Visit to a paving-stone works, for hand-over to design.

They stack whole layers of stones with a hoist and two people per shift, and want a floor-mounted four-axis palletizing robot arm to do it. They run two shifts in stone dust. Similar works have asked us too, and we plan on 150 robots a year.

What they need:
- Payload 500 kg, gripper included. Reach 3,200 mm from the turning axis of the base to the axis of the gripper, all round (360° in total).
- The gripper hangs level within 1° everywhere, or stones slide. It turns at least half a turn either way.
- Speeds: 85°/s round the base, 90°/s for each of the two arm movements, 200°/s for the gripper.
- Repeatability ±0.5 mm.
- IP54.
- Supply 400 V three-phase, 8 kW. The control cabinet stands apart and is not our subject. Two 10 mm air lines and a signal line must reach the gripper.
- The robot's foot must fit on a steel floor plate 1,000 mm square; only its cable entry may overhang, at the rear.
- It is set down by a 2.5 t truck, so at most 2,500 kg.

Their grippers exist already. The mounting is twelve M12 screws on a 200 mm circle, a 100 mm centring boss and a 10 mm pin 80 mm from the centre.

Works cost should stay under 45,000 dollars without the cabinet.

On our side: we build heavy handling machinery. At this number there is no money for permanent moulds or dies, and each robot is assembled by two fitters with one hoist.

---

**What 500 kg at 3.2 m asks**

The payload weighs 4.9 kN. At full reach it puts 4.9 × 3.2 = 15.7 kN m on the base, before the arm's own weight and any braking. Two arms of 1,250 and 1,310 mm, a shoulder 380 mm ahead of the turning axis and a gripper axis 280 mm ahead of the wrist pivot give the reach. With the arms opened to 166° they span 2,541 mm, and 380 + 2,541 + 280 = 3,201 mm.

**Keeping the layer level**

A driven tilt axis at the wrist is one way. It would have to hold the payload and about 120 kg of wrist at 280 mm, 1.7 kN m. That means a larger reducer than the gripper's own, hung at the worst place. Two parallelograms do the same without a motor: a rear rod from the turret to a triangle at the elbow, and a top rod from the triangle to the wrist cage. They also take the 280 mm offset off the arm drives. Their links stay at least 18° from folding flat, so at rest the rods see about 10 kN at most (1.7 kN m over 530 mm × sin 18°).

**Where to put the elbow's motor**

A motor on the elbow reacts on the lower arm, so the shoulder drive would bear the payload over both arms: 4.9 × 2.54 = 12.4 kN m. I put both drives on the shoulder line instead, facing each other. The right one (J2) swings the lower arm. The left one (J3) turns a 770 mm crank, whose push rod moves the upper arm by its tail. J2 now sees the payload over the lower arm only, 4.9 × 1.25 = 6.1 kN m, and J3 sees 4.9 × 1.31 = 6.4 kN m. With the links' own weight I estimate 13.4 and 7.8 kN m.

J2 needs help. A counterweight that gives 7.1 kN m at 0.6 m weighs 1,200 kg and breaks the mass limit. A bought hydropneumatic balancer weighs 23 kg. Its 40 mm bore and 18 mm rod leave 1,000 mm², which pull 25 kN at 250 bar. With the lower arm level the pull passes 285 mm from the shoulder and takes 7.1 kN m. J2 keeps 6.3.

**Four drives, two motor sizes**

- J2 and J3: a 57 N m motor through a 193:1 cycloidal reducer at 80% gives 8.8 kN m, and 22 at the peak. The reducer bears 9 and 22.5. J2 uses 72% of its rating and J3 89%. If the balancer lost its gas, J2 would use 61% of its peak but 152% of its rating, so it may only set the load down. Each carrier has 21 M16 screws; at 105 kN each and a friction of 0.15 they hold 36 kN m.
- J1: the same motor, a pinion and gear of 18 and 106 teeth, and a hollow 35.6:1 reducer, 210:1 in all. The reducer sets the rating, 7 kN m and 17.5 at the peak. The payload alone is 500 × 3.2² = 5,120 kg m², so the peak gives it at most 3.4 rad/s².
- J4: 19 N m × 81 × 0.8 = 1.2 kN m. A layer 1.2 × 1.0 m has about 102 kg m², so it reaches 200°/s in about 0.3 s.

One motor for three axes and one reducer for both shoulders keep the purchasing cost and the spares down.

**Iron without permanent moulds**

The arms are hollow, with bosses on several levels. Welded boxes would need fitters' hours and stress relief for each robot. Sand casting needs only patterns and cores, so the twelve large shapes are ductile iron, milled at the seats. It asks for draft, mostly 1.2°, rounded edges and walls that can be fed: 14 mm in the lower arm and 12 in the upper. Pins and shafts are 42CrMo4, turned and ground, with hardened seal tracks. Lids, caps and the bracket are laser-cut sheet or turned bar.

**Nine pivots in stone dust**

Plain bushes would wear and spoil the repeatability. Each of the nine pivots that place the gripper has two taper roller bearings, back to back, of 80 mm bore at the elbow and 60 or 50 elsewhere. A spacer ground to each pair sets the preload. The seals' lips face outward, so fresh grease drives old grease and dust out. The base's lids close on 3 mm foam, set to 2.

Crank and lower arm also share a ball bearing on the shoulder line. The left reducer's case has 0.5 mm of play in its drum, so it lines itself up on that bearing before it is bolted.

**Cables through a turning base**

Eleven lines, 56 mm across together, go up a sleeve through the hollow J1 reducer. Between two glands lie 1.8 m of loose harness, so half a turn twists them by 100° per metre. Acetal liners of 78 mm bore guard the sleeve's mouths. Five lines go on inside both arms; clamped conduits carry them round the elbow and over the wrist. Two end at the wrist motor, three at a bracket with two air outlets and a socket.

**Assembly with one hoist**

The J1 reducer is bolted under the turret, the turret is lowered on the base, and the carrier is screwed from below before the floor cover goes on. Crank and lower arm are joined and hoisted between the drums. A cradle on the turret must bear them there, since the reducers need the one hoist, and keep both from swinging until the motors' brakes hold them. The shoulder reducers, 116 kg each, go in from outside, then adapters, covers and motors. The upper arm is set in its fork and the elbow shaft pushed through. The push rod follows, then the wrist, built on a bench, the levelling links, the balancer and the last cables. In service, each shoulder motor comes out with its input gear, once the arm is propped.

**Check against the brief**

- Payload 500 kg: the drives hold it at the worst static place. To be tested at working speed.
- Reach: met, 3,201 mm against 3,200. All round: met, ±180°. Gripper: met, ±360° against ±180°.
- Level within 1°: to be tested. I estimate 0.6° at worst, with the upper arm at its lowest.
- Speeds: the gearing allows 86, 93, 93 and 222°/s at 3,000 rpm. Missed when lifting the full load at long reach, because the motors give their rated torque only up to half speed. At 90°/s J3 alone would draw 7.8 × 1.57 / 0.8 = 15 kW, so I ask the works: may such lifts run slower, or is there more than 8 kW to feed larger motors?
- Supply: 8 kW lifts 4.9 kN at 1.6 m/s at best, so the controller must limit full-load lifts. To be tested.
- Repeatability and IP54: to be tested.
- Floor plate: met, the base is 880 mm square on a plate of 1,000, and only the connector box overhangs.
- Gripper mounting: met, the flange has twelve M12 threads on a 200 mm circle, a 100 mm recess and a reamed 10 mm hole 80 mm from the centre.
- Air and signal lines: met as far as the bracket on the wrist, where two 10 mm air lines and a signal cable end. The hoses and cable from there to the turning gripper are not in the model yet; their slack must be worked out.
- Mass: met by estimate, about 2,220 kg against 2,500; the missing stops must fit in the 280 kg left. The estimate is 7% over my own budget of 2,083 kg.
- Cost: not costed; quotes must show it under 45,000 dollars before release. Sand castings, the repeated motor and reducer, and the undriven levelling serve it.
- Two shifts: life not shown. Bearings and reducers must be calculated for the works' cycle, and the iron for fatigue.

What stays open:
- The buffers end a jog at 250 mm/s, not a run at working speed; that is left to controller and brakes. J1 has seats for a stop, but none fitted. If the controller fails, the load can be thrown or the harness torn. J2, J3 and the elbow need stops, still to be worked out, that end a full-speed run at full load, and J1 a trailing stop that leaves ±180° free. The model below still lacks these stops and the cradle. How the cradle sits on the turret and locks 360 kg of lower arm and crank is still to be worked out; without it, one hoist is not enough. Both hold up the release, and so does the works' answer on speed.
- The brakes must hold 13.4 kN m / 193 = 69 N m without the balancer. A brake of just that size has no margin against a falling arm, so the three large motors are ordered with brakes of 1.3 × 69 = 90 N m. The supplier must confirm this, the shoulder reducer's rating, the motors' peak and the tilting moment that the J1 reducer's bearings take. On J1 such a brake can put 90 × 210 = 18.9 kN m on a reducer that bears 17.5 at the peak, so the supplier must also confirm that it stands emergency stops. If not, J1 needs a weaker brake.
- I estimate about 115 MPa at work at the turret's saddle and the crank's root, and about 200 locally at one screw hole; strain gauges must confirm it.
- The first castings should be sectioned or radiographed.

design.py (build123d, millimetres) builds the pieces and their assembly, and ends with product, the parts list, where each made piece names the folder of its shop programs. Its other words: bodies: what moves as one, the first standing still; joins: how the copies of a body hold; joints: a tree, each at 0 in the pose drawn; loops: pins that close a linkage; couples: gears, screws, belts and cables; cables: drawn only; order: each copy with the way it comes from, and how far; show: about six seconds of the product at work; stands: false if it is held, hung or bolted down; mounted: what a wall, door or bench holds; yearly: how many are made in a year; spec: the ratings, loads, sizes and flows of such a product; drives: what moves each axis; tools: tool points with their payload; unit: two parts of one bought reducer or screw. Part 1 of 5:

FILE: design.py
"""Four-axis palletizing robot, 500 kg, 3200 mm reach. It faces -x; its left side is -y."""

import math
from functools import cache
from itertools import groupby
from typing import NamedTuple

from build123d import *


class Hub(NamedTuple):
    """A circle that an outline wraps."""
    x: float
    z: float
    r: float


class Cut(NamedTuple):
    """A machined feature. It starts on the plane, whose z points out of the metal."""
    kind: str  # face, spigot, seat, mill, slot, room (cored), drill, ream or tap
    plane: Plane
    d: float  # or the width and height of a square face or a slot
    depth: float
    spots: tuple = ((0, 0),)
    inner: float = 0  # the opening that a face or a floor surrounds; the shoulder round a spigot
    through: bool = False
    fine: float = 0  # the pitch of a fine thread
    jigged: bool = False  # made with a twist drill in a jig, and reamed to the bottom
    lead: tuple = (1, 45)  # a seat's lead-in: depth, and angle to the axis


def polar(r, angle, about=(0, 0)):
    return about[0] + r * math.cos(math.radians(angle)), about[1] + r * math.sin(math.radians(angle))


def ring(r, count, first=0):
    return tuple(polar(r, first + 360 * k / count) for k in range(count))


def clusters(r, groups, each, pitch, first):
    return tuple(polar(r, first + 360 * g / groups + pitch * (k - (each - 1) / 2)) for g in range(groups) for k in range(each))


def corners(a, b):
    return (a, b), (-a, b), (-a, -b), (a, -b)


def left(y, at=(0, 0)):
    """The plane at y that faces the robot's left; its own y is up."""
    return Plane((at[0], y, at[1]), x_dir=(1, 0, 0), z_dir=(0, -1, 0))


def right(y, at=(0, 0)):
    return Plane((at[0], y, at[1]), x_dir=(-1, 0, 0), z_dir=(0, 1, 0))


def up(z, at=(0, 0)):
    return Plane((*at, z), x_dir=(1, 0, 0), z_dir=(0, 0, 1))


def down(z, at=(0, 0)):
    return Plane((*at, z), x_dir=(1, 0, 0), z_dir=(0, 0, -1))


def flipped(spots):
    """The same spots on a plane that faces the other way: down for up."""
    return tuple((x, -y) for x, y in spots)


# ---------------------------------------------------------------- axes and links
SHOULDER = (-380, 925)  # J2 and J3, as x and z
LOWER_ARM, UPPER_ARM, WRIST_OFFSET, FLANGE_DROP = 1250, 1310, 280, 275
LEAN = 24
CRANK, CRANK_ANGLE = 770, 7
TAIL = polar(CRANK, CRANK_ANGLE)  # crank and tail of the drive parallelogram
EAR = polar(540, 21)  # turret ear and rear corner of the triangle
HORN = polar(530, 138)  # top corner of the triangle and of the wrist cage
ELBOW = polar(LOWER_ARM, 90 - LEAN, SHOULDER)
WRIST = (ELBOW[0] - UPPER_ARM, ELBOW[1])
J4 = (-WRIST_OFFSET, 0)  # in the cage


def beside(point, offset):
    return point[0] + offset[0], point[1] + offset[1]


EAR_PIVOT, REAR_PIVOT, TOP_PIVOT, HORN_PIVOT = beside(SHOULDER, EAR), beside(ELBOW, EAR), beside(ELBOW, HORN), beside(WRIST, HORN)
CRANK_PIVOT, TAIL_PIVOT = beside(SHOULDER, TAIL), beside(ELBOW, TAIL)

# ---------------------------------------------------------------- shop standards
DRAFT = 1.2
LEAD_IN, RING_LEAD_IN = 1, (3, 30)  # the long one eases an O-ring in
SLIP, EASY, PRESS, SNUG = 0.04, 0.12, 0.03, 0.02  # on the diameter: play of pilots and of covers, interference, play of a push fit (g6)
DRILL_POINT, JIG_POINT = 140, 118
PITCH = {3: 0.5, 4: 0.7, 5: 0.8, 6: 1, 8: 1.25, 10: 1.5, 12: 1.75, 16: 2, 20: 2.5}
TAP_DRILL = {3: 2.5, 4: 3.3, 5: 4.2, 6: 5, 8: 6.8, 10: 8.5, 12: 10.2, 16: 14, 20: 17.5}
CLEAR = {3: 3.4, 4: 4.5, 5: 5.5, 6: 6.6, 8: 9, 10: 11, 12: 13.5, 16: 17.5}
HEAD = {3: (5.5, 2.5), 4: (7, 3), 5: (8.5, 4), 6: (10, 5), 8: (13, 6), 10: (16, 8), 12: (18, 10), 16: (24, 14)}  # ISO 4762: across, key
DOWEL, DOWEL_LENGTH, DOWEL_HOLE = 10, 24, 14  # ISO 2338
DOWEL_SLOT, SLOT_DRILL = (DOWEL + 2, DOWEL + EASY), 9.8  # for each carrier's dowel
GREASE_THREAD, GREASE_PITCH, GREASE_DEPTH, GREASE_WAY = 8, 1, 12, 5  # for DIN 71412 nipples and DIN 906 plugs
EXTENSION, EXTENSION_WAY = (11, 40, 8), 17  # a grease tube: across flats, length and thread; and the hole for it and its socket spanner
SHIM_D, SHIM = 48, 1  # each pin ends so far short, and its screws clamp the bearings; at the balancer, whose eye floats, a shim fills the gap
GROMMET, GROMMET_SQUEEZE = 20, 2  # length, and oversize in a cored hole
GASKET, GASKET_SET = 3, 2  # closed-cell EPDM foam, 50 kPa at a quarter squeezed: free and screwed down
# The buffers end a jog at 250 mm/s, 30 J. At working speed the controller and the brakes stop an axis; a buffer that is struck harder is renewed.
BUFFER, BUFFER_HEIGHT, BUFFER_STUD, OVERRUN = 34, 14, 12, 1.5  # they are met so many degrees beyond the controller's limits
J3_OVERRUNS = (OVERRUN, 0.5)  # where the upper arm hangs lowest, the buffer has given its stroke before the top rod nears the elbow
STOP_PAD, STOP_PLATE, STOP_SCREWS = (110, 60, 25), (160, 60, 5), ((68, 0), (-68, 0))  # between the stretched arms: 11 MPa at the drives' peak
J2_LIMITS, J3_LIMITS, ARMS_APART = (-45, 90), (-15, 120), (25, 166)  # from the upright lower arm, from the level upper arm, and between the two
MASTER_PIN = (6, 8)  # two reamed holes an axis, which a gauge with two pins lines up at zero


# ---------------------------------------------------------------- bought units inside
class Bearing(NamedTuple):
    """Taper roller bearing to ISO 355, with the lip seal that shares its bore."""
    bore: float
    outside: float
    width: float
    cup: float
    track: float  # the seal's shaft
    seal: float  # the seal's width
    depth: float  # of the seat in the housing
    shoulder: float  # bore of the rib between two cups
    abutment: float  # DIN 5418: the largest ring at the cone's small end that clears the cage

    @property
    def journal(self):
        return self.bore - SNUG

    @property
    def spacer(self):
        """Inside and outside of the ring between two cones."""
        return self.bore + 0.4, self.abutment


SMALL = Bearing(50, 80, 20, 15.5, 60, 8, 30, 72, 56)  # 32010 X
MEDIUM = Bearing(60, 95, 23, 17.5, 72, 10, 34, 86, 67)  # 32012 X
LARGE = Bearing(80, 125, 29, 22, 100, 12, 42, 114, 89)  # 32016 X
FOOT_BEARING, FOOT_FLOAT = (100, 180, 34), 2  # 6220-2RS C3; its outer ring may slide so far each way
GEAR_BEARING, GEAR_FLOAT = (150, 190, 20), 2  # 61830, over the centre gear


class Reducer(NamedTuple):
    """Two-stage cycloidal reducer; z runs from the output face toward the motor."""
    length: float
    carrier: float
    pilot: float  # the carrier's output end
    bore: float
    race: float  # outside of the main bearings
    nose: float  # the case on the output side of its flange
    spigot: float  # the case on the motor side
    flange: float
    steps: tuple  # where the case begins, and its flange's two faces
    orbit: float  # radius of the eccentric shafts
    sun: float  # pitch diameter of the input gear
    gear: float  # face width of the spur gears
    gear_floor: float  # z of the carrier under them
    case_holes: tuple
    case_screw: int
    carrier_holes: tuple
    carrier_screw: int
    dowel: tuple
    port: float  # z of the grease port in the case


CASE_CIRCLE, CASE_TURN = 200, 180  # shoulder reducers: the radius of their screws and of the pin that clocks the grease port; the right case is turned, so that both ports face the back
J1_REDUCER = Reducer(143, 380, 380, 112, 436, 480, 460, 546, (13, 56, 113), 124, 140, 18, 143, ring(256, 24, 7.5), 12, clusters(160, 3, 6, 11, 60), 16, polar(172, 0), 85)
ARM_REDUCER = Reducer(155, 300, 280, 56, 346, 374, 366, 424, (12, 115, 140), 70, 28, 18, 135, ring(CASE_CIRCLE, 24, 7.5), 12, (*clusters(118, 3, 5, 13, 90), *clusters(88, 3, 2, 18, 90)), 16,
                      polar(120, 150), 66)
J4_REDUCER = Reducer(100, 170, 170, 30, 192, 204, 204, 242, (8, 40, 76), 44, 22, 12, 100, clusters(111.5, 4, 5, 9, 45), 8, clusters(70, 3, 4, 18, 60), 10, polar(74, 0), 58)
J1_UNIT_RATIO, ARM_RATIO, J4_RATIO = 35.6, 193, 81
GEAR_GAP, GEAR_POCKET = 3, 1  # a spur gear's room above the carrier, and round it where it lies sunk
O_RING, O_RING_GROOVE = 4, (3, 5.4, 8)  # cord; the groove's depth, width and distance from the case's end
J1_SINK, CARRIER_THREAD = 13, 2.3  # counterbore in the J1 case; the carriers' thread depth, in diameters
CASE_FLOAT = 0.5  # play in the left drum: the J3 case lines itself up on the foot bearing before it is bolted


class Motor(NamedTuple):
    """AC servo motor with brake and encoder; z runs from its mounting face to the back."""
    flange: float
    plate: float
    body: float
    flat: float  # the width of a side, between the corner flutes
    length: float
    cap: tuple
    pilot: float
    screws: tuple
    screw: int
    shaft: tuple
    key: tuple  # DIN 6885 A: width, height, length
    plug: tuple  # the power socket's box and its barrel


BIG_MOTOR = Motor(200, 20, 182, 116, 310, (96, 45), 114.3, ring(100, 4, 45), 12, (42, 65), (12, 8, 45), (54, 36))  # pilot, screws and shaft as on a 180 frame
WRIST_MOTOR = Motor(130, 14, 128, 78, 218, (80, 37), 110, ring(72.5, 4, 45), 8, (22, 40), (6, 6, 28), (34, 26))
PILOT_HEIGHT, SHAFT_SCREW = 4, 8
PISTON, PISTON_D, PISTON_ROD, BARREL, STROKE = (690, 720), 40, 18, 48, (-40, 300)  # the balancer: 1000 mm2 on the rod side
TIE_RODS, TIE_ROD, ACCUMULATOR = ((-36, 20), (-36, -20)), 16, (54, 110, 780)  # the accumulator's offset, foot and top

# ---------------------------------------------------------------- base
PLATE, PLATE_CORNER, PLATE_TOP, PLATE_WAIST, FOOT_RELIEF, FOOT_PAD = 880, 100, 44, 35, 5, 175
ANCHOR_D = 32
ANCHORS = tuple((x, way * y) for way in (1, -1) for x, y in ((-385, 230), (-230, 385), (280, 365), (365, 265)))
LOCATORS, LOCATOR = ((-412, 198), (215, 412)), 16  # for two pins in the floor plate
JACKS, JACK_BOSS, JACK_TOP = corners(365, 365), 64, 50
DOME = ((364, 50), (333, 156), (276, 240))  # radius and height at its foot, middle and top
DOME_WALL, DOME_BLEND, DECK = 16, 24, 200
DOME_TOP = DOME[-1][1]
J1_FACE = 232
NOTCH, NOTCH_Y, NOTCH_WALL = (Hub(0, 212, 24), (48, 262), (-48, 262)), -243, 16  # J1 brings each case screw over it: 100 of room for key and screw
ZERO_LUG = (-340, 62)
ZERO_FACE = Plane((ZERO_LUG[0], 0, PLATE_TOP), x_dir=(0, -1, 0), z_dir=(-1, 0, math.tan(math.radians(DRAFT))))
ZERO_PLATE, ZERO_PLATE_AT, ZERO_SCREWS, ZERO_NICK = (40, 20, 2), (0, 180), ((-10, 0), (10, 0)), 3
SILL, SILL_TOP, FLOOR_SEAT = 680, 34, (736, 10)  # the dome's mouth, and the rebate for its cover
FLOOR_COVER, FLOOR_SCREWS = (732, 2), ring(354, 16, 11.25)
BOX_TOP, BOX_WALL, BOX_SLANT = 210, 12, 8
BOX_PLAN = ((200, -165), (390, -165, 10), (428, -205, 10), (600, -205), (600, 205), (428, 205, 10), (390, 165, 10), (200, 165))
BOX_FACE = Plane((560, 0, 110), x_dir=(0, 1, 0), z_dir=(math.cos(math.radians(BOX_SLANT)), 0, math.sin(math.radians(BOX_SLANT))))
BOX_WINDOW, BOX_PLATE = (330, 130), (396, 184, 5)
BOX_SCREWS = (*corners(183, 78), *corners(61, 78))
BOX_SIDE_HOLES = ((462, 150), (528, 152), (462, 95), (528, 97))
STOP_BLOCK, STOP_BLOCKS_AT = ((338, 200), (452, 200), (415, 258, 6), (338, 258, 6)), ((-62, -22), (22, 62))
STOP_SEAT, STOP_SEATS = (78, 40), ((376, -42), (376, 42))  # a cell that limits J1 bolts its stop on here, in the dog's way
STOP_THREADS = tuple((x + side * 18, y) for x, y in STOP_SEATS for side in (1, -1))
CELL_BOX, CELL_BOX_FACE, CELL_BOX_TOP = 370, 422, 196
CELL_FACE = right(CELL_BOX_FACE + 3, (0, 118))
CELL_WINDOW, CELL_LID, CELL_SCREWS = (170, 96), (220, 136, 5), corners(98, 57)
SLEEVE, SLEEVE_BORE, SLEEVE_FLANGE, SLEEVE_TOP = 100, 86, (140, 8), 474
SLEEVE_SEAT, SLEEVE_SCREWS, DECK_HOLE = J1_FACE - 16, ring(63, 4, 45), 90
SLEEVE_COLLAR = 38  # it plugs the carrier's bore, and so closes the grease room below
LINER_BORE, LINER_NOSE, LINER_COLLAR, LINER_SHANK = 78, (88, 12), (98, 6), 20  # a bush in each mouth of the sleeve
LINER_SEAT = (LINER_COLLAR[0] + 1, LINER_COLLAR[1] + 0.2)  # the lower one's collar is shut in between the sleeve and this ledge
LINER_HEAD = LINER_NOSE[1] + LINER_COLLAR[1]
BUNDLE = {18: 12, 10: 19, 8: 24, 7: 24}  # how far from the harness's middle the lines of each diameter lie: 56 across in all
HARNESS_LINES = tuple((polar(BUNDLE[d], angle), d) for d, angle in (  # power and encoders of J1 to J4, tool, air
    (18, 120), (18, 240), (18, 0), (10, 300), (7, 90), (7, 150), (7, 30), (7, 330), (8, 210), (10, 180), (10, 60)))
GLAND, GLAND_DEPTH, GLAND_BORE = 80, GROMMET - GROMMET_SQUEEZE, 66  # before and after J1, a plate squeezes a grommet round the harness, against a shoulder
GLAND_PLATE, GLAND_SCREWS = (112, 96, 5), corners(44, 35)
BASE_GLAND, GLAND_WALL = Plane((390, 0, 110), x_dir=(0, 1, 0), z_dir=(1, 0, 0)), (130, 190, 28)  # behind the connector plate
SOCKETS, SOCKET_HOLE, SOCKET_SCREWS = ((-72, 0), (-4, 0), (64, 0)), (36, 112), corners(16, 65)  # size 24 B bulkhead housings: two for power, one for signals
AIR_INLETS, AIR_BULKHEAD = ((125, 30), (125, -30)), 16
EARTH_FACE, EARTH_LUG, EARTH_SCREWS = BOX_FACE.offset(-45), (82, 60, 30), ((-135, 14), (-135, -14))  # behind the connector plate
PLATE_EARTH, TERMINAL, TOOTHED_WASHER = (-135, -45), 1, (11, 0.7)
BOARD, BOARD_CORNER, BOARD_HOLES, BOARD_PLUG, STANDOFF = (120, 76, 1.6), 3, corners(55, 33), (32, 28), 10
CELLS, CELL_PEGS, CELL_PEG = ((-25, -19), (-25, 1)), ((2.75, 6), (49.23, -6)), 2.64  # AA holders: plus pin, pegs

# ---------------------------------------------------------------- J1 gears
MODULE, PINION_TEETH, GEAR_TEETH, BACKLASH = 2.5, 18, 106, 0.15
J1_MOTOR = (0, MODULE * (PINION_TEETH + GEAR_TEETH) / 2)
J1_MOTOR_FACE = 526
SUN_TOP, SUN_BORE, SUN_PILOT, SUN_SCREWS = 170, 106, (140, 4), ring(61.5, 6)
GEAR_WIDTH, GEAR_WEB = 28, 18
GEAR_SHOULDER, GEAR_HUB_BORE = (160, 32), 139  # under the bearing: diameter and height
PINION_WIDTH, PINION_NECK, PINION_HUB, HUB_GAP = 30, 36, 62, 7
PINION_FOOT = J1_FACE + SUN_TOP - SUN_PILOT[1]
GEAR_BEARING_Z = PINION_FOOT + GEAR_SHOULDER[1]

# ---------------------------------------------------------------- turret
NECK, NECK_D = J1_FACE + J1_REDUCER.steps[2], 554
BOWL = ((353, -308, 305, 285), (400, -314, 306, 285), (482, -364, 314, 282), (590, -446, 325, 272), (680, -524, 333, 255))  # z, front, half width, corner
BOWL_REAR, BOWL_WALL, BOWL_FLOOR = 305, 18, 385
BOWL_CUT = ((-200, 505, 10), (400, 492), (400, 800), (-520, 800))  # behind the bowl's slanted edge
CHEEK_Y = (276, 300)
CHEEK = ((-215, 470), (186, 470, 10), (154, 626, 25), (85, 672, 60), (60, 800, 30), (-110, 870, 120), (-175, 1010), (-300, 950), (-410, 690))
WEB, WEB_Y = ((-278, 458), (-255, 440), (-205, 770, 20), (-410, 770), (-410, 640)), (181, 205)  # an inner wall from each drum down to the bowl
SADDLE, SADDLE_Z = ((-412, -183), (-465, -236), (-388, -298), (-300, -298), (-300, -183)), (679, 745)  # joins the left drum to the bowl's rim
SKIRT = ((-150, -302), (186, -302, 30), (186, 302, 30), (-150, 302))
SKIRT_Z = (395, 490)
DRUM_R, DRUM_LEFT, DRUM_RIGHT, DRUM_COLLAR, DRUM_ROOM = 235, (-179, -359), (203, 337), (222, 160), 432
DRUM_SEAT = 38  # the length of the ring that pilots a reducer and takes its screws
CARRIER_Y = 150  # both shoulder reducers' output faces
EAR_Y, EAR_FACE = (-290, -345), -353
EAR_PLATE = ((-230, 770), (40, 700, 10), (40, 806, 120), (108, 920, 150), (135, 1010, 100), Hub(*EAR_PIVOT, 54), (-235, 1147, 300), (-340, 1150), (-190, 1040), (-150, 900))
EAR_POCKET = ((-105, 880, 25), (35, 880, 25), (85, 1035, 25), (20, 1130, 25), (-185, 1115, 25), (-115, 1010, 80))
EAR_RECESS, RECESS_DEPTH = ((-160, 776, 16), (-36, 741, 16), (-36, 868, 16), (-132, 868, 16)), 8
CABLE_HOLES, CABLE_HOLE, CABLE_HOLE_Y = ((-150, 745), (-84, 835)), 50, (CHEEK_Y[1], EAR_Y[1] + RECESS_DEPTH)  # right and left
SIDE_PAD = ((-138, 520, 14), (112, 520, 10), (112, 600, 40), (-30, 662, 120), (-138, 662, 55))
SIDE_POCKET = ((-72, 540, 12), (92, 540, 12), (92, 592, 20), (-30, 640, 60), (-72, 640, 12))
SIDE_PAD_Y, CLAMP_Y = -334, -346
CLAMP_AT, CLAMP_PLATE, CLAMP_SCREWS = (-122, 568), (62, 46, 3), ((-11, 15), (-11, -15))  # it blanks the mount for a dress pack
CLIP_BOSSES = (((-232, 673), (-207, 687)), ((-72, 716), (-7, 716)))
CLIP_Y = (-330, -352)
FORK_PAD, FORK_PADS, FORK_PAD_Y, FORK_HOLES = (122, 62), ((191, 441), (-191, 441)), 350, 58  # for the transport brackets
APRON, APRON_Z = (286, 317, 33), (325, 405)  # radii and half angle
DOG, DOG_X = ((-48, 262, 6), (48, 262, 6), (58, 305, 10), (95, 335), (-95, 335), (-58, 305, 10)), (-322, -286)
ANCHOR = beside(SHOULDER, (-10, 290))  # the balancer's lower pin
ANCHOR_LUG = ((-612, 960), (-250, 1090), Hub(*beside(SHOULDER, (-55, 255)), 80), (-612, 1130, 200))
ANCHOR_LUG_Y, ANCHOR_FACE = (205, 249), 318
ZERO_MARK = (120, 60, 242)  # angle, length, radius
LOWER_LUG, LOWER_LUG_Y, J2_BUFFER = (115, 64, 262, 318), (105, 198), (290, 182)  # the arm's striker: angle, width and radii; the buffers' radius and y
STRIKERS, STRIKER, STRIKER_Y, J3_BUFFER = (-56, 127), (64, 242), (-157, -122), (225, -140)  # the crank's two: angles, width and radius
J2_MASTER, J2_MASTER_Y = 20, (180, 138)  # angle with the arm upright; y on drum and foot


def buffer_seat(angle, width, place, way):
    """Where a buffer stands to meet a striker of that width, which comes to that angle turning that way."""
    (x, z), (nx, nz) = polar(width / 2 + BUFFER_HEIGHT, angle + 90 * way, polar(place[0], angle, SHOULDER)), polar(1, angle - 90 * way)
    return Plane((x, place[1], z), x_dir=(0, 1, 0), z_dir=(nx, 0, nz))


def on_seat(seat, by):
    """A corner of a side outline, so far up a buffer's seat."""
    at = seat.from_local_coords((0, math.copysign(1, seat.y_dir.Z) * by))
    return at.X, at.Z


def rim(at, r, angle, y):
    """The plane that touches a boss at that angle."""
    (x, z), (nx, nz) = polar(r, angle, at), polar(1, angle)
    return Plane((x, y, z), x_dir=(0, 1, 0), z_dir=(nx, 0, nz))


BUFFER_SEATS = [*(buffer_seat(LOWER_LUG[0] + limit + way * OVERRUN, LOWER_LUG[1], J2_BUFFER, way) for limit, way in zip(J2_LIMITS, (-1, 1))),
                *(buffer_seat(angle + CRANK_ANGLE + limit + way * over, STRIKER[0], J3_BUFFER, way) for angle, limit, over, way in zip(STRIKERS, J3_LIMITS, J3_OVERRUNS, (-1, 1)))]
ARM_STOP, ARM_STOP_Y = (on_seat(BUFFER_SEATS[1], 40), (*on_seat(BUFFER_SEATS[1], -40), 6), (-457, 616, 30), (-300, 590), (-350, 740)), (162, 291)
ARM_STOP_POCKET = ((-680, 745), (-477, 614), (-457, 664, 10), (-510, 718, 15), (-607, 730, 10))
BACK_STOP = (LOWER_LUG[0] + J2_LIMITS[0] - OVERRUN, 50, 200, 316)  # behind the first buffer: angle, thickness and radii
J3_POST = (STRIKER_Y[1], -190, 22, 48)  # it bears both J3 buffers: its y, and how far it goes in and out from them
BOWL_DRAIN, BOWL_DRAIN_SIZE = Plane((BOWL_REAR, -40, BOWL_FLOOR + 6), x_dir=(0, 1, 0), z_dir=(1, 0, 0)), (30, 16)  # water runs out at the back
CHAMBER, CHAMBER_ROOF, CHAMBER_WALL = 420, 448, 20
SLEEVE_SEAL, SEAL_Z = (125, 12), GEAR_BEARING_Z + GEAR_BEARING[2] + GEAR_FLOAT
GEAR_BOSS, PINION_WAY, TOWER, TOWER_GLAND = 216, 76, 138, up(J1_MOTOR_FACE)  # round the gear's bearing; for the pinion's hub; round the harness's grommet
TOWER_BORE, TOWER_STEP = SLEEVE + 6, SLEEVE_TOP + LINER_HEAD + 4  # the step keeps the upper liner in
J1_NIPPLE = (130, -70)

# ---------------------------------------------------------------- shoulder drives; z as in the reducer
ADAPTER_FLANGE, ADAPTER_ROOM, ADAPTER_WALL, ADAPTER_TOP, ADAPTER_ROOF, ADAPTER_PAD = 160, (320, 177), 18, 213, 203, 168  # its pad stands through the cover and bears the motor
# Grease goes in at the first disc, through the discs and the spur gears, and out at the top of the adapter. Both tubes stand free in the drum
VENT_ANGLE, VENT_Z, VENT_BOSS = 75, 170, (20, 192)  # the boss's width and radius
ADAPTER_VENT = Plane((*polar(VENT_BOSS[1], VENT_ANGLE), VENT_Z), x_dir=(0, 0, 1), z_dir=(*polar(1, VENT_ANGLE), 0))
COVER_D, COVER_SKIRT, COVER_RIM, COVER_FLAT, COVER_FACE, COVER_WALL = 426, 184, 209, 326, 225, 7
MOTOR_PAD, MOTOR_FACE, COVER_SEAT, COVER_TOP, COVER_WINDOW = 212, 235, 215, 233, 172
DRUM_SCREWS, DRUM_SCREW_BOSS, DRUM_SCREW_SINK = ring(95, 4), 16, 6  # the cover's own, under the motor's flange

# ---------------------------------------------------------------- lower arm: x toward its back, z along it
LOWER_SIDE = (Hub(0, 0, 108), (-50, 205, 110), (50, 500, 150), (58, 640, 700), (106, 860, 600), (101, 1130, 500), Hub(0, LOWER_ARM, 110),
              (-118, 1030, 900), (-208, 725, 900), (-230, 380, 2000), (-230, -70, 150), (-214, -130, 18))
LOWER_PLAN = ((-300, 115), (480, 115, 900), (930, 198, 700), (1400, 198))  # z, half width
LOWER_WALL, LOWER_EDGE = 14, 12
FOOT_R, FOOT_Y, FOOT_POCKET, FOOT_EDGE, FOOT_PLUG = 233, (85, 155), (132, 42), 6, (58, -138)
FOOT_BLEND = 34  # between the disc and the arm's underside
FOOT_WEB = (Hub(0, 0, 204), (190, 470, 600), (90, 800), (0, 800), (-60, 300))
FOOT_HUB, FOOT_HUB_FACE, FOOT_SEAT = 102, -118, FOOT_BEARING[2] + 2 * FOOT_FLOAT
FORK, FORK_ROOT, FORK_R, FORK_LEFT, FORK_RIGHT = 136, 975, 116, -253, 207
STUB_BOSS, STUB_BLEND = 110, 32  # the top rod passes it by 18 when the upper arm hangs lowest
STUB_FLANGE, STUB_RECESS, STUB_SCREWS = (168, 16), (174, 12), ring(71, 12, 15)
LOWER_BLOCK, LOWER_BLOCK_Y = ((-110, 262, 8), (-44, 262, 8), (-44, 306, 8), (-110, 306, 8)), -156
TAIL_RELIEF, RELIEF_CORNER = (220, 260), 8  # the flat for the stop pad, which also makes room for the tail when the arm is stretched
STOP_WEB, STOP_WEB_Y = ((110, 875), (110, 990), (-160, 990), (-160, 945)), (36, 50)  # two webs behind it
LOWER_PORTS = (((95, 0, -35), (-0.94, 0, 0.34)), ((-30, 0, FORK_ROOT), (0, 0, 1)))  # the cables' way in, and a core hole
LOWER_OUTLET = ((-60, 880), 204, 25)  # the conduit's fitting on the right flank: place, y and heading
PORT_D, OUTLET_PAD, OUTLET_SCREWS, OUTLET_DEPTH = 64, (66, 90), corners(22, 34), 42
CONDUIT, CONDUIT_BORE, CONDUIT_BEND, CONDUIT_MOUTH, CONDUIT_FLANGE = 42, 36, 45, 70, 6  # size 36 corrugated conduit and its flanged elbows
ARM_CABLES = tuple(zip(ring(11.5, 5), (10, 7, 10, 10, 8)))  # place in a port, and diameter: J4 power, J4 encoder, two air lines, tool
SHOULDER_CABLES = (((-7, 0), 18), ((11, 0), 7))  # power, encoder

# ---------------------------------------------------------------- crank: x along it
CRANK_SIDE = (Hub(0, 0, 168), (470, -62, 900), Hub(CRANK, 0, 67), (560, 58, 900), (215, 70, 110))
CRANK_PLAN = ((-300, -157), (270, -157, 200), (620, -59, 200), (900, -59), (900, 78), (586, 78, 80), (175, -122, 40), (-300, -122))
CRANK_POCKET = ((235, -74, 20), (515, -40, 20), (515, 35, 20), (235, 42, 20))
CRANK_FLOOR = Plane((270, -117, 0), x_dir=(0, 0, 1), z_dir=(-0.28, 1, 0))  # the pocket's floor follows the cranked side
CRANK_FACE, CRANK_PARTING, CRANK_SLOT, CRANK_CHEEK = -159, -137, 550, 62
CRANK_STUB = (-125, 9)  # where it begins, and the height of its shoulder
CRANK_RIB, CRANK_RIB_Y = ((116, -134, 8), (330, -88), (330, 58), (182, 58, 30), (132, -12, 20), (116, -56, 20)), -62  # it takes the push rod's offset into the hub
RIB_POCKET, RIB_POCKET_FLOOR = ((156, -88, 10), (210, -76, 10), (210, 16, 10), (194, 16, 10), (156, -44, 10)), -112
POINTER, POINTER_Y, POINTER_ARM = (ZERO_MARK[0] - CRANK_ANGLE, 40), (-148, -174), 222
FOLD = ARMS_APART[0] - CRANK_ANGLE - OVERRUN  # crank to lower arm, when the arm's block meets the crank's buffer
FOLD_BUFFER = polar(-LOWER_BLOCK[1][0] - BUFFER_HEIGHT, FOLD + 90, polar((LOWER_BLOCK[1][1] + LOWER_BLOCK[2][1]) / 2, FOLD))
FOLD_SEAT, FOLD_LUG = rim(FOLD_BUFFER, 0, FOLD + 90, J3_BUFFER[1] + 2), (56, 62)

# ---------------------------------------------------------------- upper arm: origin at the elbow
UPPER_SIDE = (Hub(-UPPER_ARM, 0, 76), (-1150, -73, 600), (-210, 83, 170), Hub(0, 0, 98), (200, 28, 200), (655, 82, 70), Hub(*TAIL, 75),
              (420, 238, 1500), (-115, 324, 600), (-1170, 82, 500))
UPPER_PLAN = ((-1500, 68), (-900, 68, 4000), (-400, 78, 900), (-110, 114, 300), (110, 114, 300), (420, 85, 900), (900, 85))
UPPER_WALL, UPPER_EDGE, UPPER_HUB, UPPER_TIP = 12, 9, 130, 70
TAIL_SLOT, CHEEK_FACE, SLOT_HALF = 545, 88, 40
TAIL_ROOT = 40  # the wall behind the slot, through which one cheek of the casting feeds the other
LUG_RECESS = (86, 66, (184, 275))  # radius of its floor, half width, angles
UPPER_PORT = ((190, 0, 22), (-0.35, 0, 1))  # a core hole
UPPER_INLET, UPPER_OUTLET = (polar(200, 110), 126, 30), ((-790, 80), 88, 210)  # for the conduits round the elbow and to the wrist
TIP_FACE, TIP_HOLES = down(-75, (50 - UPPER_ARM, 0)), ((0, 37), (0, -37))  # for a dress pack
TAIL_SLOPE = math.degrees(math.atan2(UPPER_SIDE[5][1] - UPPER_SIDE[4][1], UPPER_SIDE[5][0] - UPPER_SIDE[4][0]))  # of the tail's underside
TAIL_STRIKER, TAIL_RIB, TAIL_RIBS = polar(120, TAIL_SLOPE, UPPER_SIDE[4]), (12, 52), (-20, 20)  # where it meets the stop pad, and two ribs over that place
STRETCH = 90 - ARMS_APART[1] - OVERRUN  # the tail's angle on the lower arm as they meet
PAD_SEAT = rim(polar(TAIL_STRIKER[0], STRETCH, polar(TAIL_STRIKER[1], STRETCH + 90, (0, LOWER_ARM))), -STOP_PAD[2], STRETCH + TAIL_SLOPE + 90, 0)

# ---------------------------------------------------------------- rods: z along them
PUSH_SIDE = (Hub(0, 0, 68), (112, 220, 300), (112, 1030, 300), Hub(0, LOWER_ARM, 68), (-4, 1020, 200), (-4, 230, 200))
PUSH_WAIST, PUSH_POCKET, PUSH_HALF, PUSH_NECK, PUSH_EYE = (275, 975), (300, 830), 28, 22, 37
ROD_DEPTH, ROD_HALF, ROD_POCKET, ROD_WEB, ROD_RIB, ROD_FLARE = 68, 22, 42, 20, 30, 150
EYE_R, EYE_WIDTH, HOUSING_R, HOUSING_WIDTH = 52, 70, 56, 90
PIVOT_GAP, EYE_BLEND = 2, 9
TOP_ROD_Y, REAR_ROD_Y = -213, -403

# ---------------------------------------------------------------- triangle: origin at the elbow
TRIANGLE = (Hub(0, 0, 73), (125, -16, 200), Hub(*EAR, 52), (300, 279, 600), (116, 296, 900), (-300, 371, 100), Hub(*HORN, 54))
TRIANGLE_PANEL = ((-70, 40, 20), (-30, 100, 60), (75, 85, 70), (112, 8, 20), (412, 130, 20), (412, 250, 25), (116, 280, 900), (-285, 350, 10), (-332, 256, 30))
TRIANGLE_Y, TRIANGLE_WEB, PANEL_DEPTH = (-306, -366), 14, 7
TRIANGLE_HUB, TRIANGLE_HUB_R, TRIANGLE_TOP, TRIANGLE_BACK = (-285, -393), 75, -291, -296
TRIANGLE_EYE, TRIANGLE_BLEND = ((-297, 340), (-312, 316)), 20

# ---------------------------------------------------------------- wrist cage: origin at the wrist pivot
CAGE_CONE = ((130, -112), (158, 45), (188, 320))  # radius and height
CAGE_WALL, CAGE_RING, CAGE_DECK, CAGE_MOTOR_FACE = 13, 244, -96, -82
J4_FACE = -245
CAGE_SEAT = J4_FACE + J4_REDUCER.steps[2]
CAGE_FRONT = ((-126, -130), (200, -130), (200, -2), (128, 4, 20), (44, 138, 300), (-68, 246, 200), (-100, 300, 40), (-100, 340), (-126, 340))  # y, z
CAGE_WINDOW = ((-96, -38, 28), (52, -32, 12), (42, 42, 100), (-48, 156, 30), (-99, 146, 30))
CAGE_OPEN, CAGE_BACK = ((-330, -15), (0, -15), (0, 400), (-420, 400)), ((-290, -15, 20), (0, -15), (0, 200), (-330, 200))
CAGE_FRAME = ((-326, -116, 10), (-112, -116, 40), Hub(0, 0, 68), (-300, 335, 20), Hub(*HORN, 49), (-432, 290, 60))
CAGE_PANEL = ((-312, -98, 35), (-108, -88, 25), (-84, -5, 60), (-42, 88, 25), (-325, 305, 25), (-403, 262, 25))
CAGE_WINDOWS = (((-326, -8, 18), (-258, -6, 18), (-252, 105, 200), (-206, 218, 22), (-312, 298, 30), (-396, 250, 28)),
                ((-202, -6, 22), (-150, -2, 30), (-100, 26, 15), (-74, 108, 15), (-166, 176, 15), (-196, 100, 120)))
CAGE_FRAME_Y, CAGE_PANEL_Y = (-100, -140), -116
CAGE_CHEEK = ((-250, -112), (-110, -112, 40), Hub(0, 0, 76), (-95, -4, 40), (-250, -4))
CAGE_GAP, CAGE_LEFT, CAGE_RIGHT, HORN_Y = 74, -155, 119, (-74, -166)
CAGE_BOSSES, CAGE_BOSS_Y = (((-263, -78), (-263, -98)), ((-183, -78), (-183, -98))), -147
CAGE_TAB = (275, 36, 28)  # zero mark on the reducer's rim: angle, width, drop
BRACKET_AT, BRACKET_Y, BRACKET_SCREWS = (-332, 0), 152, ((0, 10), (0, -10))
BRACKET_SHEET, BRACKET_FRONT, BRACKET_BACK, BRACKET_TOP, BRACKET_FOOT, BRACKET_SHELF = 3, 70, -14, 30, -28, 106  # x toward the front
BRACKET_POST, BRACKET_NOTCHES, AIR_OUTLETS = (20, -120), (-31, -70, -109), ((40, 42), (40, 80))
CAGE_HOLDER = ((-148, -41), 130, 205)  # the wrist's conduit ends on the right cheek: place, y and heading
HOLDER, HOLDER_FOOT, HOLDER_AXIS, HOLDER_SCREWS = (50, 58), (28, 92), 42, ((0, 37), (0, -37))  # its length and diameter
TOOL_SOCKET = (18, 61)  # on the shelf, for the gripper's valves and sensors
J4_NIPPLE = (-WRIST_OFFSET + 82, 0)
CAGE_DRAIN, CAGE_DRAIN_SIZE = right(138, (J4[0], CAGE_DECK + 4)), (12, 24)  # water runs off the deck to the right: diameter and depth
TOOL_FLANGE, TOOL_RIM, TOOL_NECK, TOOL_HEIGHT = 250, 20, 208, 36
TOOL_PILOT, TOOL_THREADS, TOOL_DOWEL = (100, 8), ring(100, 12), polar(80, 120)

# ---------------------------------------------------------------- pins and caps
PIN_SHANK, PIN_COLLAR, PIN_JOURNAL, PIN_WEB = 45, 12, 50, 62
PIN_SCREWS = ring(19, 6)
PLATE_THICK, CAP_THICK, CAP_SPIGOT = 11, 6, 3
COVER_SCREWS, HUB_SCREWS, FORK_SCREWS = ring(48, 6, 30), ring(64, 6, 20), ring(55, 6, 30)
FORK_FLANGE, BUSH_BORE, BUSH_END = 128, 48, 15
STUB_JOURNAL, STUB_SPIGOT, STUB_WEB = 76, 10, 40
# The pivots' seals have their lips outward, so old grease lifts them and dirt shuts them. An open eye is greased between its bearings,
# a covered one just under its cover, so that the grease passes both bearings on its way out
LINK_WAY, LINK_THREAD, HUB_NIPPLE, HOUSING_NIPPLE = 3, 7, 9, 22
BALANCER_Y = ANCHOR_FACE + PIN_COLLAR + PIN_JOURNAL / 2
BALANCER_LENGTH = math.dist(ANCHOR, ELBOW)
BALANCER_LEAN = math.degrees(math.atan2(ELBOW[0] - ANCHOR[0], ELBOW[1] - ANCHOR[1]))


# ================================================================ ways to draw
def outline(points):
    """A closed outline, counter-clockwise. (x, y) is a sharp corner, (x, y, r) a rounded one."""
    radii = [p.r if isinstance(p, Hub) else 0 for p in points]
    runs = []
    for k, point in enumerate(points):
        n = (k + 1) % len(points)
        a, b = Vector(*point[:2]), Vector(*points[n][:2])
        way = (b - a).normalized().rotate(Axis.Z, math.degrees(math.asin((radii[k] - radii[n]) / (b - a).length)))
        out = Vector(way.Y, -way.X)
        runs.append([a + out * radii[k], b + out * radii[n], way])
    arcs = []
    for k, point in enumerate(points):
        before, after = runs[k - 1], runs[k]
        if len(point) == 3:
            if not radii[k]:
                trim = point[2] * math.tan(math.radians(before[2].get_angle(after[2])) / 2)
                before[1], after[0] = before[1] - before[2] * trim, after[0] + after[2] * trim
            arcs.append(Edge.make_tangent_arc(before[1], before[2], after[0]))
    face = Face(Wire([*(Edge.make_line(a, b) for a, b, _ in runs), *arcs]))
    return face if face.normal_at().Z > 0 else -face


def both_sides(half):
    """The plan of a symmetric link from (along, half width) rows."""
    return (*((p[0], -p[1], *p[2:]) for p in half), *half[::-1])


def inset(face, by):
    return Face(face.outer_wire().offset_2d(-by)) if by else face


def slab(face, y0, y1, edge=0, draft=DRAFT):
    """A side outline drawn from y0 out to y1, with draft; its far edge is rounded."""
    with BuildPart() as body:
        extrude(left(y0) * face, abs(y1 - y0), dir=(0, y1 - y0, 0), taper=draft)
        if edge:
            fillet(body.faces().sort_by(Axis.Y)[0 if y1 < y0 else -1].edges(), edge)
    return body.part


def plate(face, y0, y1, edge=0, parting=None):
    """The same, drafted both ways from a parting."""
    middle = (y0 + y1) / 2 if parting is None else parting
    return slab(face, middle, y0, edge) + slab(face, middle, y1, edge)


def boss(at, r, y0, y1, edge=2):
    """A round boss from y0 out to its face at y1, where its radius is r."""
    length = abs(y1 - y0)
    with BuildPart((left if y1 < y0 else right)(y0, at)) as body:
        Cone(r + length * math.tan(math.radians(DRAFT)), r, length, align=(Align.CENTER, Align.CENTER, Align.MIN))
        if edge:
            fillet(body.faces().sort_by(Axis.Y)[0 if y1 < y0 else -1].edges(), edge)
    return body.part


def eye(at, r, y0, y1, parting, edge=2):
    """A boss with a face at each end and its widest line on the parting."""
    longer = max(abs(y0 - parting), abs(y1 - parting))
    slope = math.tan(math.radians(DRAFT))
    a, b = (boss(at, r + (longer - abs(y - parting)) * slope, parting, y, edge) for y in (y0, y1))
    return a + b


def cove(r, size):
    """The blend round the foot of a boss of that radius, which stands on z = 0; its edges run out just inside the metal."""
    wall, floor = r - 0.2, -0.2
    return turned([(r - 4, -3), (r + size + 1, -3), (r + size + 1, floor), (wall, floor, size), (wall, size + 1), (r - 4, size + 1)])


def boss_blend(at, r, y, way, size, flank):
    """The same on a flank at y that looks that way, as far as the flank's outline goes."""
    return cove(r, size).moved((left if way < 0 else right)(y, at).location) & slab(flank, y - 3 * way, y + way * (size + 2), draft=8)


def prism(face, plane, length):
    with BuildPart() as body:
        extrude(plane * face, length, dir=plane.z_dir)
    return body.part


def turned(profile):
    """A body of revolution about z, from (radius, z) corners."""
    with BuildPart() as body:
        revolve(Plane.XZ * outline(profile), Axis.Z)
    return body.part


def bevelled(points):
    """A lathe profile of (radius, z) corners; a third number is a chamfer on that corner."""
    out = []
    for k, point in enumerate(points):
        here = Vector(*point[:2])
        around = [Vector(*points[n % len(points)][:2]) for n in (k - 1, k + 1)]
        out += [tuple(here + (p - here).normalized() * point[2])[:2] for p in around] if len(point) == 3 else [point]
    return out


def tube(inside, outside, z0, z1):
    return turned([(inside / 2, z0), (outside / 2, z0), (outside / 2, z1), (inside / 2, z1)])


def oblong(a, b, width):
    return outline((Hub(*a, width / 2), Hub(*b, width / 2)))


def panel(width, height, r, at=(0, 0)):
    return outline([(at[0] + x, at[1] + y, r) for x, y in corners(width / 2, height / 2)])


def radial(angle, width, r0, r1, about=(0, 0), corner=4):
    return outline([(*polar(side * width / 2, angle + 90, polar(r, angle, about)), corner) for r, side in ((r0, -1), (r1, -1), (r1, 1), (r0, 1))])

def limb(side, plan, plan_plane, wall, edge, parting=0):
    """A link as its side outline and its plan allow it, with rounded edges; with a wall, the room inside."""
    with BuildPart() as body:
        add(plate(inset(outline(side), wall), parting - 260, parting + 260, parting=parting))
        add(prism(inset(outline(plan), wall), plan_plane.offset(-500), 1000), mode=Mode.INTERSECT)
        flanks = [f for f in body.faces() if abs(f.normal_at().Y) > 0.5]
        fillet([e for e in body.edges() if sum(any(e.is_same(own) for own in f.edges()) for f in flanks) == 1], edge)
    return body.part


def port(at, way, length=70):
    return Solid.make_cylinder(PORT_D / 2, length, Plane(at, z_dir=way).offset(-length / 2))


def face_off(plane, d, inner=0, spots=((0, 0),)):
    return Cut("face", plane, d, 0, spots, inner)


def tapped(plane, m, depth, spots=((0, 0),), through=False):
    return Cut("tap", plane, m, depth, spots, through=through)


def grease_hole(plane, depth=GREASE_DEPTH, spot=(0, 0), through=False):
    return Cut("tap", plane, GREASE_THREAD, depth, (spot,), through=through, fine=GREASE_PITCH)


def drilled(plane, d, depth, spots=((0, 0),), through=True):
    return Cut("drill", plane, d, depth, spots, through=through)


def dowel_hole(plane, spot):
    return Cut("ream", plane, DOWEL, DOWEL_HOLE, (spot,))


def dowel_slot(plane, spot):
    """The pilot centres a carrier and the dowel only clocks it, so the slot points at the axis."""
    at = plane.from_local_coords(spot)
    mouth = Plane(at, x_dir=at - plane.origin, z_dir=plane.z_dir)
    return [drilled(mouth, SLOT_DRILL, DOWEL_HOLE + 2, through=False), Cut("slot", mouth, DOWEL_SLOT, DOWEL_HOLE)]


def master_hole(plane, spot=(0, 0)):
    return Cut("ream", plane, *MASTER_PIN, (spot,), jigged=True)


def greasing(at, r, angle, y, bore):
    """A nipple's thread in a link's eye, and the way on into a bore of that size."""
    face, wall = rim(at, r, angle, y), r - bore / 2 + 2
    return [grease_hole(face, LINK_THREAD), drilled(face, GREASE_WAY if wall > 10 * LINK_WAY else LINK_WAY, wall)]


def outlet_face(at, y, heading):
    """Where a conduit's elbow sits on a right flank; its x is the way that the conduit leaves."""
    dx, dz = polar(1, heading)
    return Plane((at[0], y, at[1]), x_dir=(dx, 0, dz), z_dir=(0, 1, 0))


def outlet_pad(at, y, heading):
    return slab(radial(heading, OUTLET_PAD[1], -OUTLET_PAD[0] / 2, OUTLET_PAD[0] / 2, at, 10), y - 28, y, 2)


def outlet_cuts(*outlet):
    face = outlet_face(*outlet)
    return [face_off(face, 114, CABLE_HOLE), Cut("seat", face, CABLE_HOLE, OUTLET_DEPTH, through=True), tapped(face, 5, 12, OUTLET_SCREWS)]


def thread_pitch(cut):
    return cut.fine or PITCH.get(cut.d, 1)


def drill_depth(cut):
    """How deep the drill's full diameter goes."""
    if cut.through or cut.jigged:
        return cut.depth
    return cut.depth + {"tap": 3 * thread_pitch(cut), "ream": 2}.get(cut.kind, 0)


def drill_size(cut):
    return {"tap": cut.d - cut.fine if cut.fine else TAP_DRILL.get(cut.d), "ream": cut.d - 0.2}.get(cut.kind, cut.d)


def hollow_of(cut):
    """What one feature takes away, below z = 0."""
    if cut.kind == "slot":
        end = (cut.d[0] - cut.d[1]) / 2
        return prism(oblong((-end, 0), (end, 0), cut.d[1]), down(0), cut.depth)
    r, depth = cut.d / 2, cut.depth
    if cut.kind == "seat":
        wall = [(r, -depth), (r, -cut.lead[0]), (r + cut.lead[0] * math.tan(math.radians(cut.lead[1])), 0)]
    elif cut.kind in ("mill", "room") or cut.through:
        wall = [(r, -depth), (r, 0)]
    else:
        core, deep = drill_size(cut) / 2, drill_depth(cut)
        tip = deep + core / math.tan(math.radians((JIG_POINT if cut.jigged else DRILL_POINT) / 2))
        return turned(list(dict.fromkeys([(0, -tip), (core, -deep), (core, -depth), (r, -depth), (r, 0), (0, 0)])))
    return turned([(0, -depth), *wall, (0, 0)])


def machined(cuts):
    """The solids that a list of features takes away."""
    shapes = [(cut, hollow_of(cut).solid()) for cut in cuts if cut.kind not in ("face", "spigot")]
    return [shape.moved(cut.plane.location * Location(spot)) for cut, shape in shapes for spot in cut.spots]


def bearing_seats(bearing, at, y0, y1, r, depth=None):
    """Seats for two bearings back to back in a housing from y0 (right) to y1 (left); the left one may lie deeper."""
    a, b, depth = right(y0, at), left(y1, at), depth or bearing.depth
    return [face_off(a, 2 * r, bearing.outside), Cut("seat", a, bearing.outside - PRESS, bearing.depth, inner=bearing.shoulder),
            face_off(b, 2 * r, bearing.outside), Cut("seat", b, bearing.outside - PRESS, depth, inner=bearing.shoulder),
            Cut("room", b.offset(-depth), bearing.shoulder, y0 - y1 - depth - bearing.depth)]


def pin_seat(plane, r, length):
    """Seat for a rod pin, which a screw draws in from behind, through a boss of that length."""
    back = Plane(plane.offset(-length).origin, x_dir=-plane.x_dir, z_dir=-plane.z_dir)
    return [face_off(plane, 2 * r, SMALL.bore), Cut("seat", plane, SMALL.bore, PIN_SHANK + 1), drilled(plane.offset(-PIN_SHANK - 1), CLEAR[16], PIN_WEB - PIN_SHANK - 1),
            Cut("room", back, 44, length - PIN_WEB), face_off(back.offset(PIN_WEB - length), 28)]


def fork_seats(at, y_left, y_right, gap, r, screws=FORK_SCREWS):
    """Bores in line through both cheeks of a fork, and the threads for the pin's flange."""
    a, b = left(y_left, at), right(y_right, at)
    return [face_off(a, 2 * r, MEDIUM.track), Cut("seat", a, MEDIUM.track, -y_left - gap, through=True), tapped(a, 5, 13, screws),
            face_off(b, 2 * r, MEDIUM.track), Cut("seat", b, MEDIUM.track, y_right - gap, through=True)]


# ================================================================ base
def dome(wall=0):
    (r0, z0), (r1, z1), (r2, z2) = [(r - wall, z) for r, z in DOME]
    with BuildPart() as body:
        with BuildSketch(Plane.XZ):
            with BuildLine():
                ThreePointArc((r0, z0), (r1, z1), (r2, z2))
                if wall:
                    Polyline((r2, z2), (0, z2), (0, -1), (r0 + 3, -1), (r0, z0))
                else:
                    Polyline((r2, z2), (0, z2), (0, PLATE_WAIST - 5), (r0 + 1, PLATE_WAIST - 5), (r0, z0))
            make_face()
        revolve(axis=Axis.Z)
        if wall:
            split(bisect_by=up(DECK), keep=Keep.BOTTOM)
    return body.part


def dome_blend(z):
    r, floor = DOME[0][0], z - 0.2
    return turned([(r - 12, z - 3), (r + DOME_BLEND + 2, z - 3), (r + DOME_BLEND + 2, floor), (r + 1, floor, DOME_BLEND), (r - 7, z + 40), (r - 12, z + 40)])


def connector_box(wall=0):
    with BuildPart() as body:
        extrude(up(FOOT_RELIEF + wall) * inset(outline(BOX_PLAN), wall), BOX_TOP - FOOT_RELIEF - 2 * wall, dir=(0, 0, 1), taper=DRAFT)
        split(bisect_by=BOX_FACE.offset(-wall), keep=Keep.BOTTOM)
        fillet(body.faces().sort_by(Axis.Z)[-1].edges(), 4)
    return body.part


def cell_box(wall=0):
    with BuildPart() as body:
        plan = panel(CELL_BOX - 2 * wall, 220 - 2 * wall, 10, (0, CELL_BOX_FACE - 110))
        extrude(up(PLATE_WAIST + wall / 2 - 2) * plan, CELL_BOX_TOP - PLATE_WAIST + 2 - 1.5 * wall, taper=DRAFT)
        fillet(body.faces().sort_by(Axis.Z)[-1].edges(), 4)
    return body.part


@cache
def base_casting():
    with BuildPart() as base:
        extrude(panel(PLATE, PLATE, PLATE_CORNER), PLATE_TOP, taper=DRAFT)
        fillet(base.faces().sort_by(Axis.Z)[-1].edges(), 3)
        add(dome_blend(PLATE_TOP))
        for turn in (0, 90):  # the plate is lower between its corners, and stands on them only
            with Locations(Rot(0, 0, turn)):
                add(prism(outline([(-FOOT_PAD, PLATE_WAIST), (FOOT_PAD, PLATE_WAIST), (FOOT_PAD + 48, PLATE_WAIST + 60), (-FOOT_PAD - 48, PLATE_WAIST + 60)]), left(PLATE), 2 * PLATE), mode=Mode.SUBTRACT)
                add(prism(outline([(-FOOT_PAD - 5, -1), (FOOT_PAD + 5, -1), (FOOT_PAD, FOOT_RELIEF), (-FOOT_PAD, FOOT_RELIEF)]), left(PLATE), 2 * PLATE), mode=Mode.SUBTRACT)
        with BuildSketch(up(PLATE_TOP)):
            with Locations(*JACKS):
                Circle(JACK_BOSS / 2)
        extrude(amount=JACK_TOP - PLATE_TOP, taper=10)
        add([dome(), dome_blend(PLATE_WAIST), connector_box(), cell_box()])
        extrude(up(PLATE_TOP) * panel(90, ZERO_LUG[1], 4, (ZERO_LUG[0] + 45, 0)), DOME_TOP - PLATE_TOP - 3, taper=DRAFT)
        add([plate(outline(STOP_BLOCK), y0, y1, 3) for y0, y1 in STOP_BLOCKS_AT])
        add(prism(panel(*CELL_LID[:2], 8), CELL_FACE.offset(-12), 12))
        add([dome(DOME_WALL), connector_box(BOX_WALL), cell_box(BOX_WALL)], mode=Mode.SUBTRACT)
        add([prism(panel(*BOX_WINDOW, 15), BOX_FACE.offset(-30), 40), prism(panel(*CELL_WINDOW, 12), CELL_FACE.offset(-30), 40)], mode=Mode.SUBTRACT)
        add(slab(inset(outline(NOTCH), -NOTCH_WALL), NOTCH_Y + NOTCH_WALL, -PLATE / 2, draft=0) & dome(DOME_WALL / 2))
        add(slab(outline(NOTCH), NOTCH_Y, -PLATE / 2, draft=0), mode=Mode.SUBTRACT)
        add(tube(SILL, FLOOR_SEAT[0] + 8, FOOT_RELIEF, SILL_TOP))
        with BuildSketch(BASE_GLAND):
            Rectangle(*GLAND_WALL[:2])
            Circle(GLAND_BORE / 2, mode=Mode.SUBTRACT)
        extrude(amount=-GLAND_WALL[2])
        with BuildSketch(BASE_GLAND):
            Circle(GLAND / 2)
        extrude(amount=-GLAND_DEPTH, mode=Mode.SUBTRACT)
        add(prism(panel(*EARTH_LUG[:2], 6, (-BOX_PLAN[4][1] + 4 + EARTH_LUG[0] / 2, 0)), EARTH_FACE.offset(-EARTH_LUG[2]), EARTH_LUG[2]))
    return base.part


BASE_CUTS = [
    face_off(down(0), (PLATE / 2 - FOOT_PAD,) * 2, spots=corners(*[(PLATE / 2 + FOOT_PAD) / 2] * 2)),
    Cut("seat", down(0), *FLOOR_SEAT, inner=SILL), tapped(down(FLOOR_SEAT[1]), 5, 12, FLOOR_SCREWS),
    face_off(up(STOP_BLOCK[2][1]), STOP_SEAT, spots=STOP_SEATS), tapped(up(STOP_BLOCK[2][1]), 12, 24, STOP_THREADS),
    face_off(EARTH_FACE, 22, 0, EARTH_SCREWS), tapped(EARTH_FACE, 6, 14, EARTH_SCREWS),  # bare metal, masked for painting
    drilled(down(0), ANCHOR_D, PLATE_TOP, ANCHORS), drilled(down(0), LOCATOR, PLATE_TOP, flipped(LOCATORS)), tapped(down(0), 20, JACK_TOP, JACKS, through=True),
    face_off(up(DOME_TOP), 2 * DOME[-1][0] - 8, J1_REDUCER.carrier), Cut("seat", up(DOME_TOP), J1_REDUCER.carrier, DOME_TOP - J1_FACE, inner=SLEEVE_FLANGE[0]),
    Cut("seat", up(J1_FACE), SLEEVE_FLANGE[0], J1_FACE - SLEEVE_SEAT, inner=LINER_SEAT[0]), Cut("seat", up(SLEEVE_SEAT), *LINER_SEAT, inner=DECK_HOLE),
    Cut("room", up(SLEEVE_SEAT - LINER_SEAT[1]), DECK_HOLE, SLEEVE_SEAT - LINER_SEAT[1] - DECK), tapped(BASE_GLAND, 6, 14, GLAND_SCREWS),
    tapped(up(SLEEVE_SEAT), 6, SLEEVE_SEAT - DECK, SLEEVE_SCREWS, through=True),
    drilled(up(J1_FACE), CLEAR[16], J1_FACE - DECK, J1_REDUCER.carrier_holes), *dowel_slot(up(J1_FACE), J1_REDUCER.dowel),
    face_off(down(DECK), 34, 0, flipped(J1_REDUCER.carrier_holes)),
    face_off(BOX_FACE, (2 * BOX_PLAN[4][1] + 4, BOX_TOP + 4), BOX_WINDOW), face_off(CELL_FACE, CELL_LID[:2], CELL_WINDOW),
    tapped(BOX_FACE, 6, BOX_WALL, BOX_SCREWS, through=True), tapped(CELL_FACE, 6, 22, CELL_SCREWS, through=True),
    tapped(left(-205), 6, 6, BOX_SIDE_HOLES), tapped(ZERO_FACE, 5, 11, tuple(beside(ZERO_PLATE_AT, spot) for spot in ZERO_SCREWS)), master_hole(ZERO_FACE, beside(ZERO_PLATE_AT, (0, -20)))]


def make_base():
    with BuildPart() as base:
        add(base_casting())
        add(machined(BASE_CUTS), mode=Mode.SUBTRACT)
    return base.part


# ================================================================ turret
def bowl(wall=0):
    rows = [(z, front + wall * (1.25 if k > 1 else 1), half - wall, r - wall) for k, (z, front, half, r) in enumerate(BOWL)]
    with BuildPart() as body:
        loft([up(z) * panel(BOWL_REAR - wall - front, 2 * half, r, ((BOWL_REAR - wall + front) / 2, 0)) for z, front, half, r in rows])
        if wall:
            split(bisect_by=up(BOWL_FLOOR))
    return body.part


def back_stop():
    angle, thick, r0, r1 = BACK_STOP
    about = polar(LOWER_LUG[1] / 2 + BUFFER_HEIGHT + thick / 2, angle - 90, SHOULDER)
    return slab(radial(angle, thick, r0, r1, about, 6), ANCHOR_LUG_Y[1] - 4, ARM_STOP_Y[0], 2, draft=0)


def j3_post():
    inner, root, top, foot = J3_POST
    points = [(*on_seat(seat, by), 3) for seat, ends in zip(BUFFER_SEATS[2:], ((-foot, top), (top, -foot))) for by in ends]
    return slab(outline(points), root, inner, draft=0)
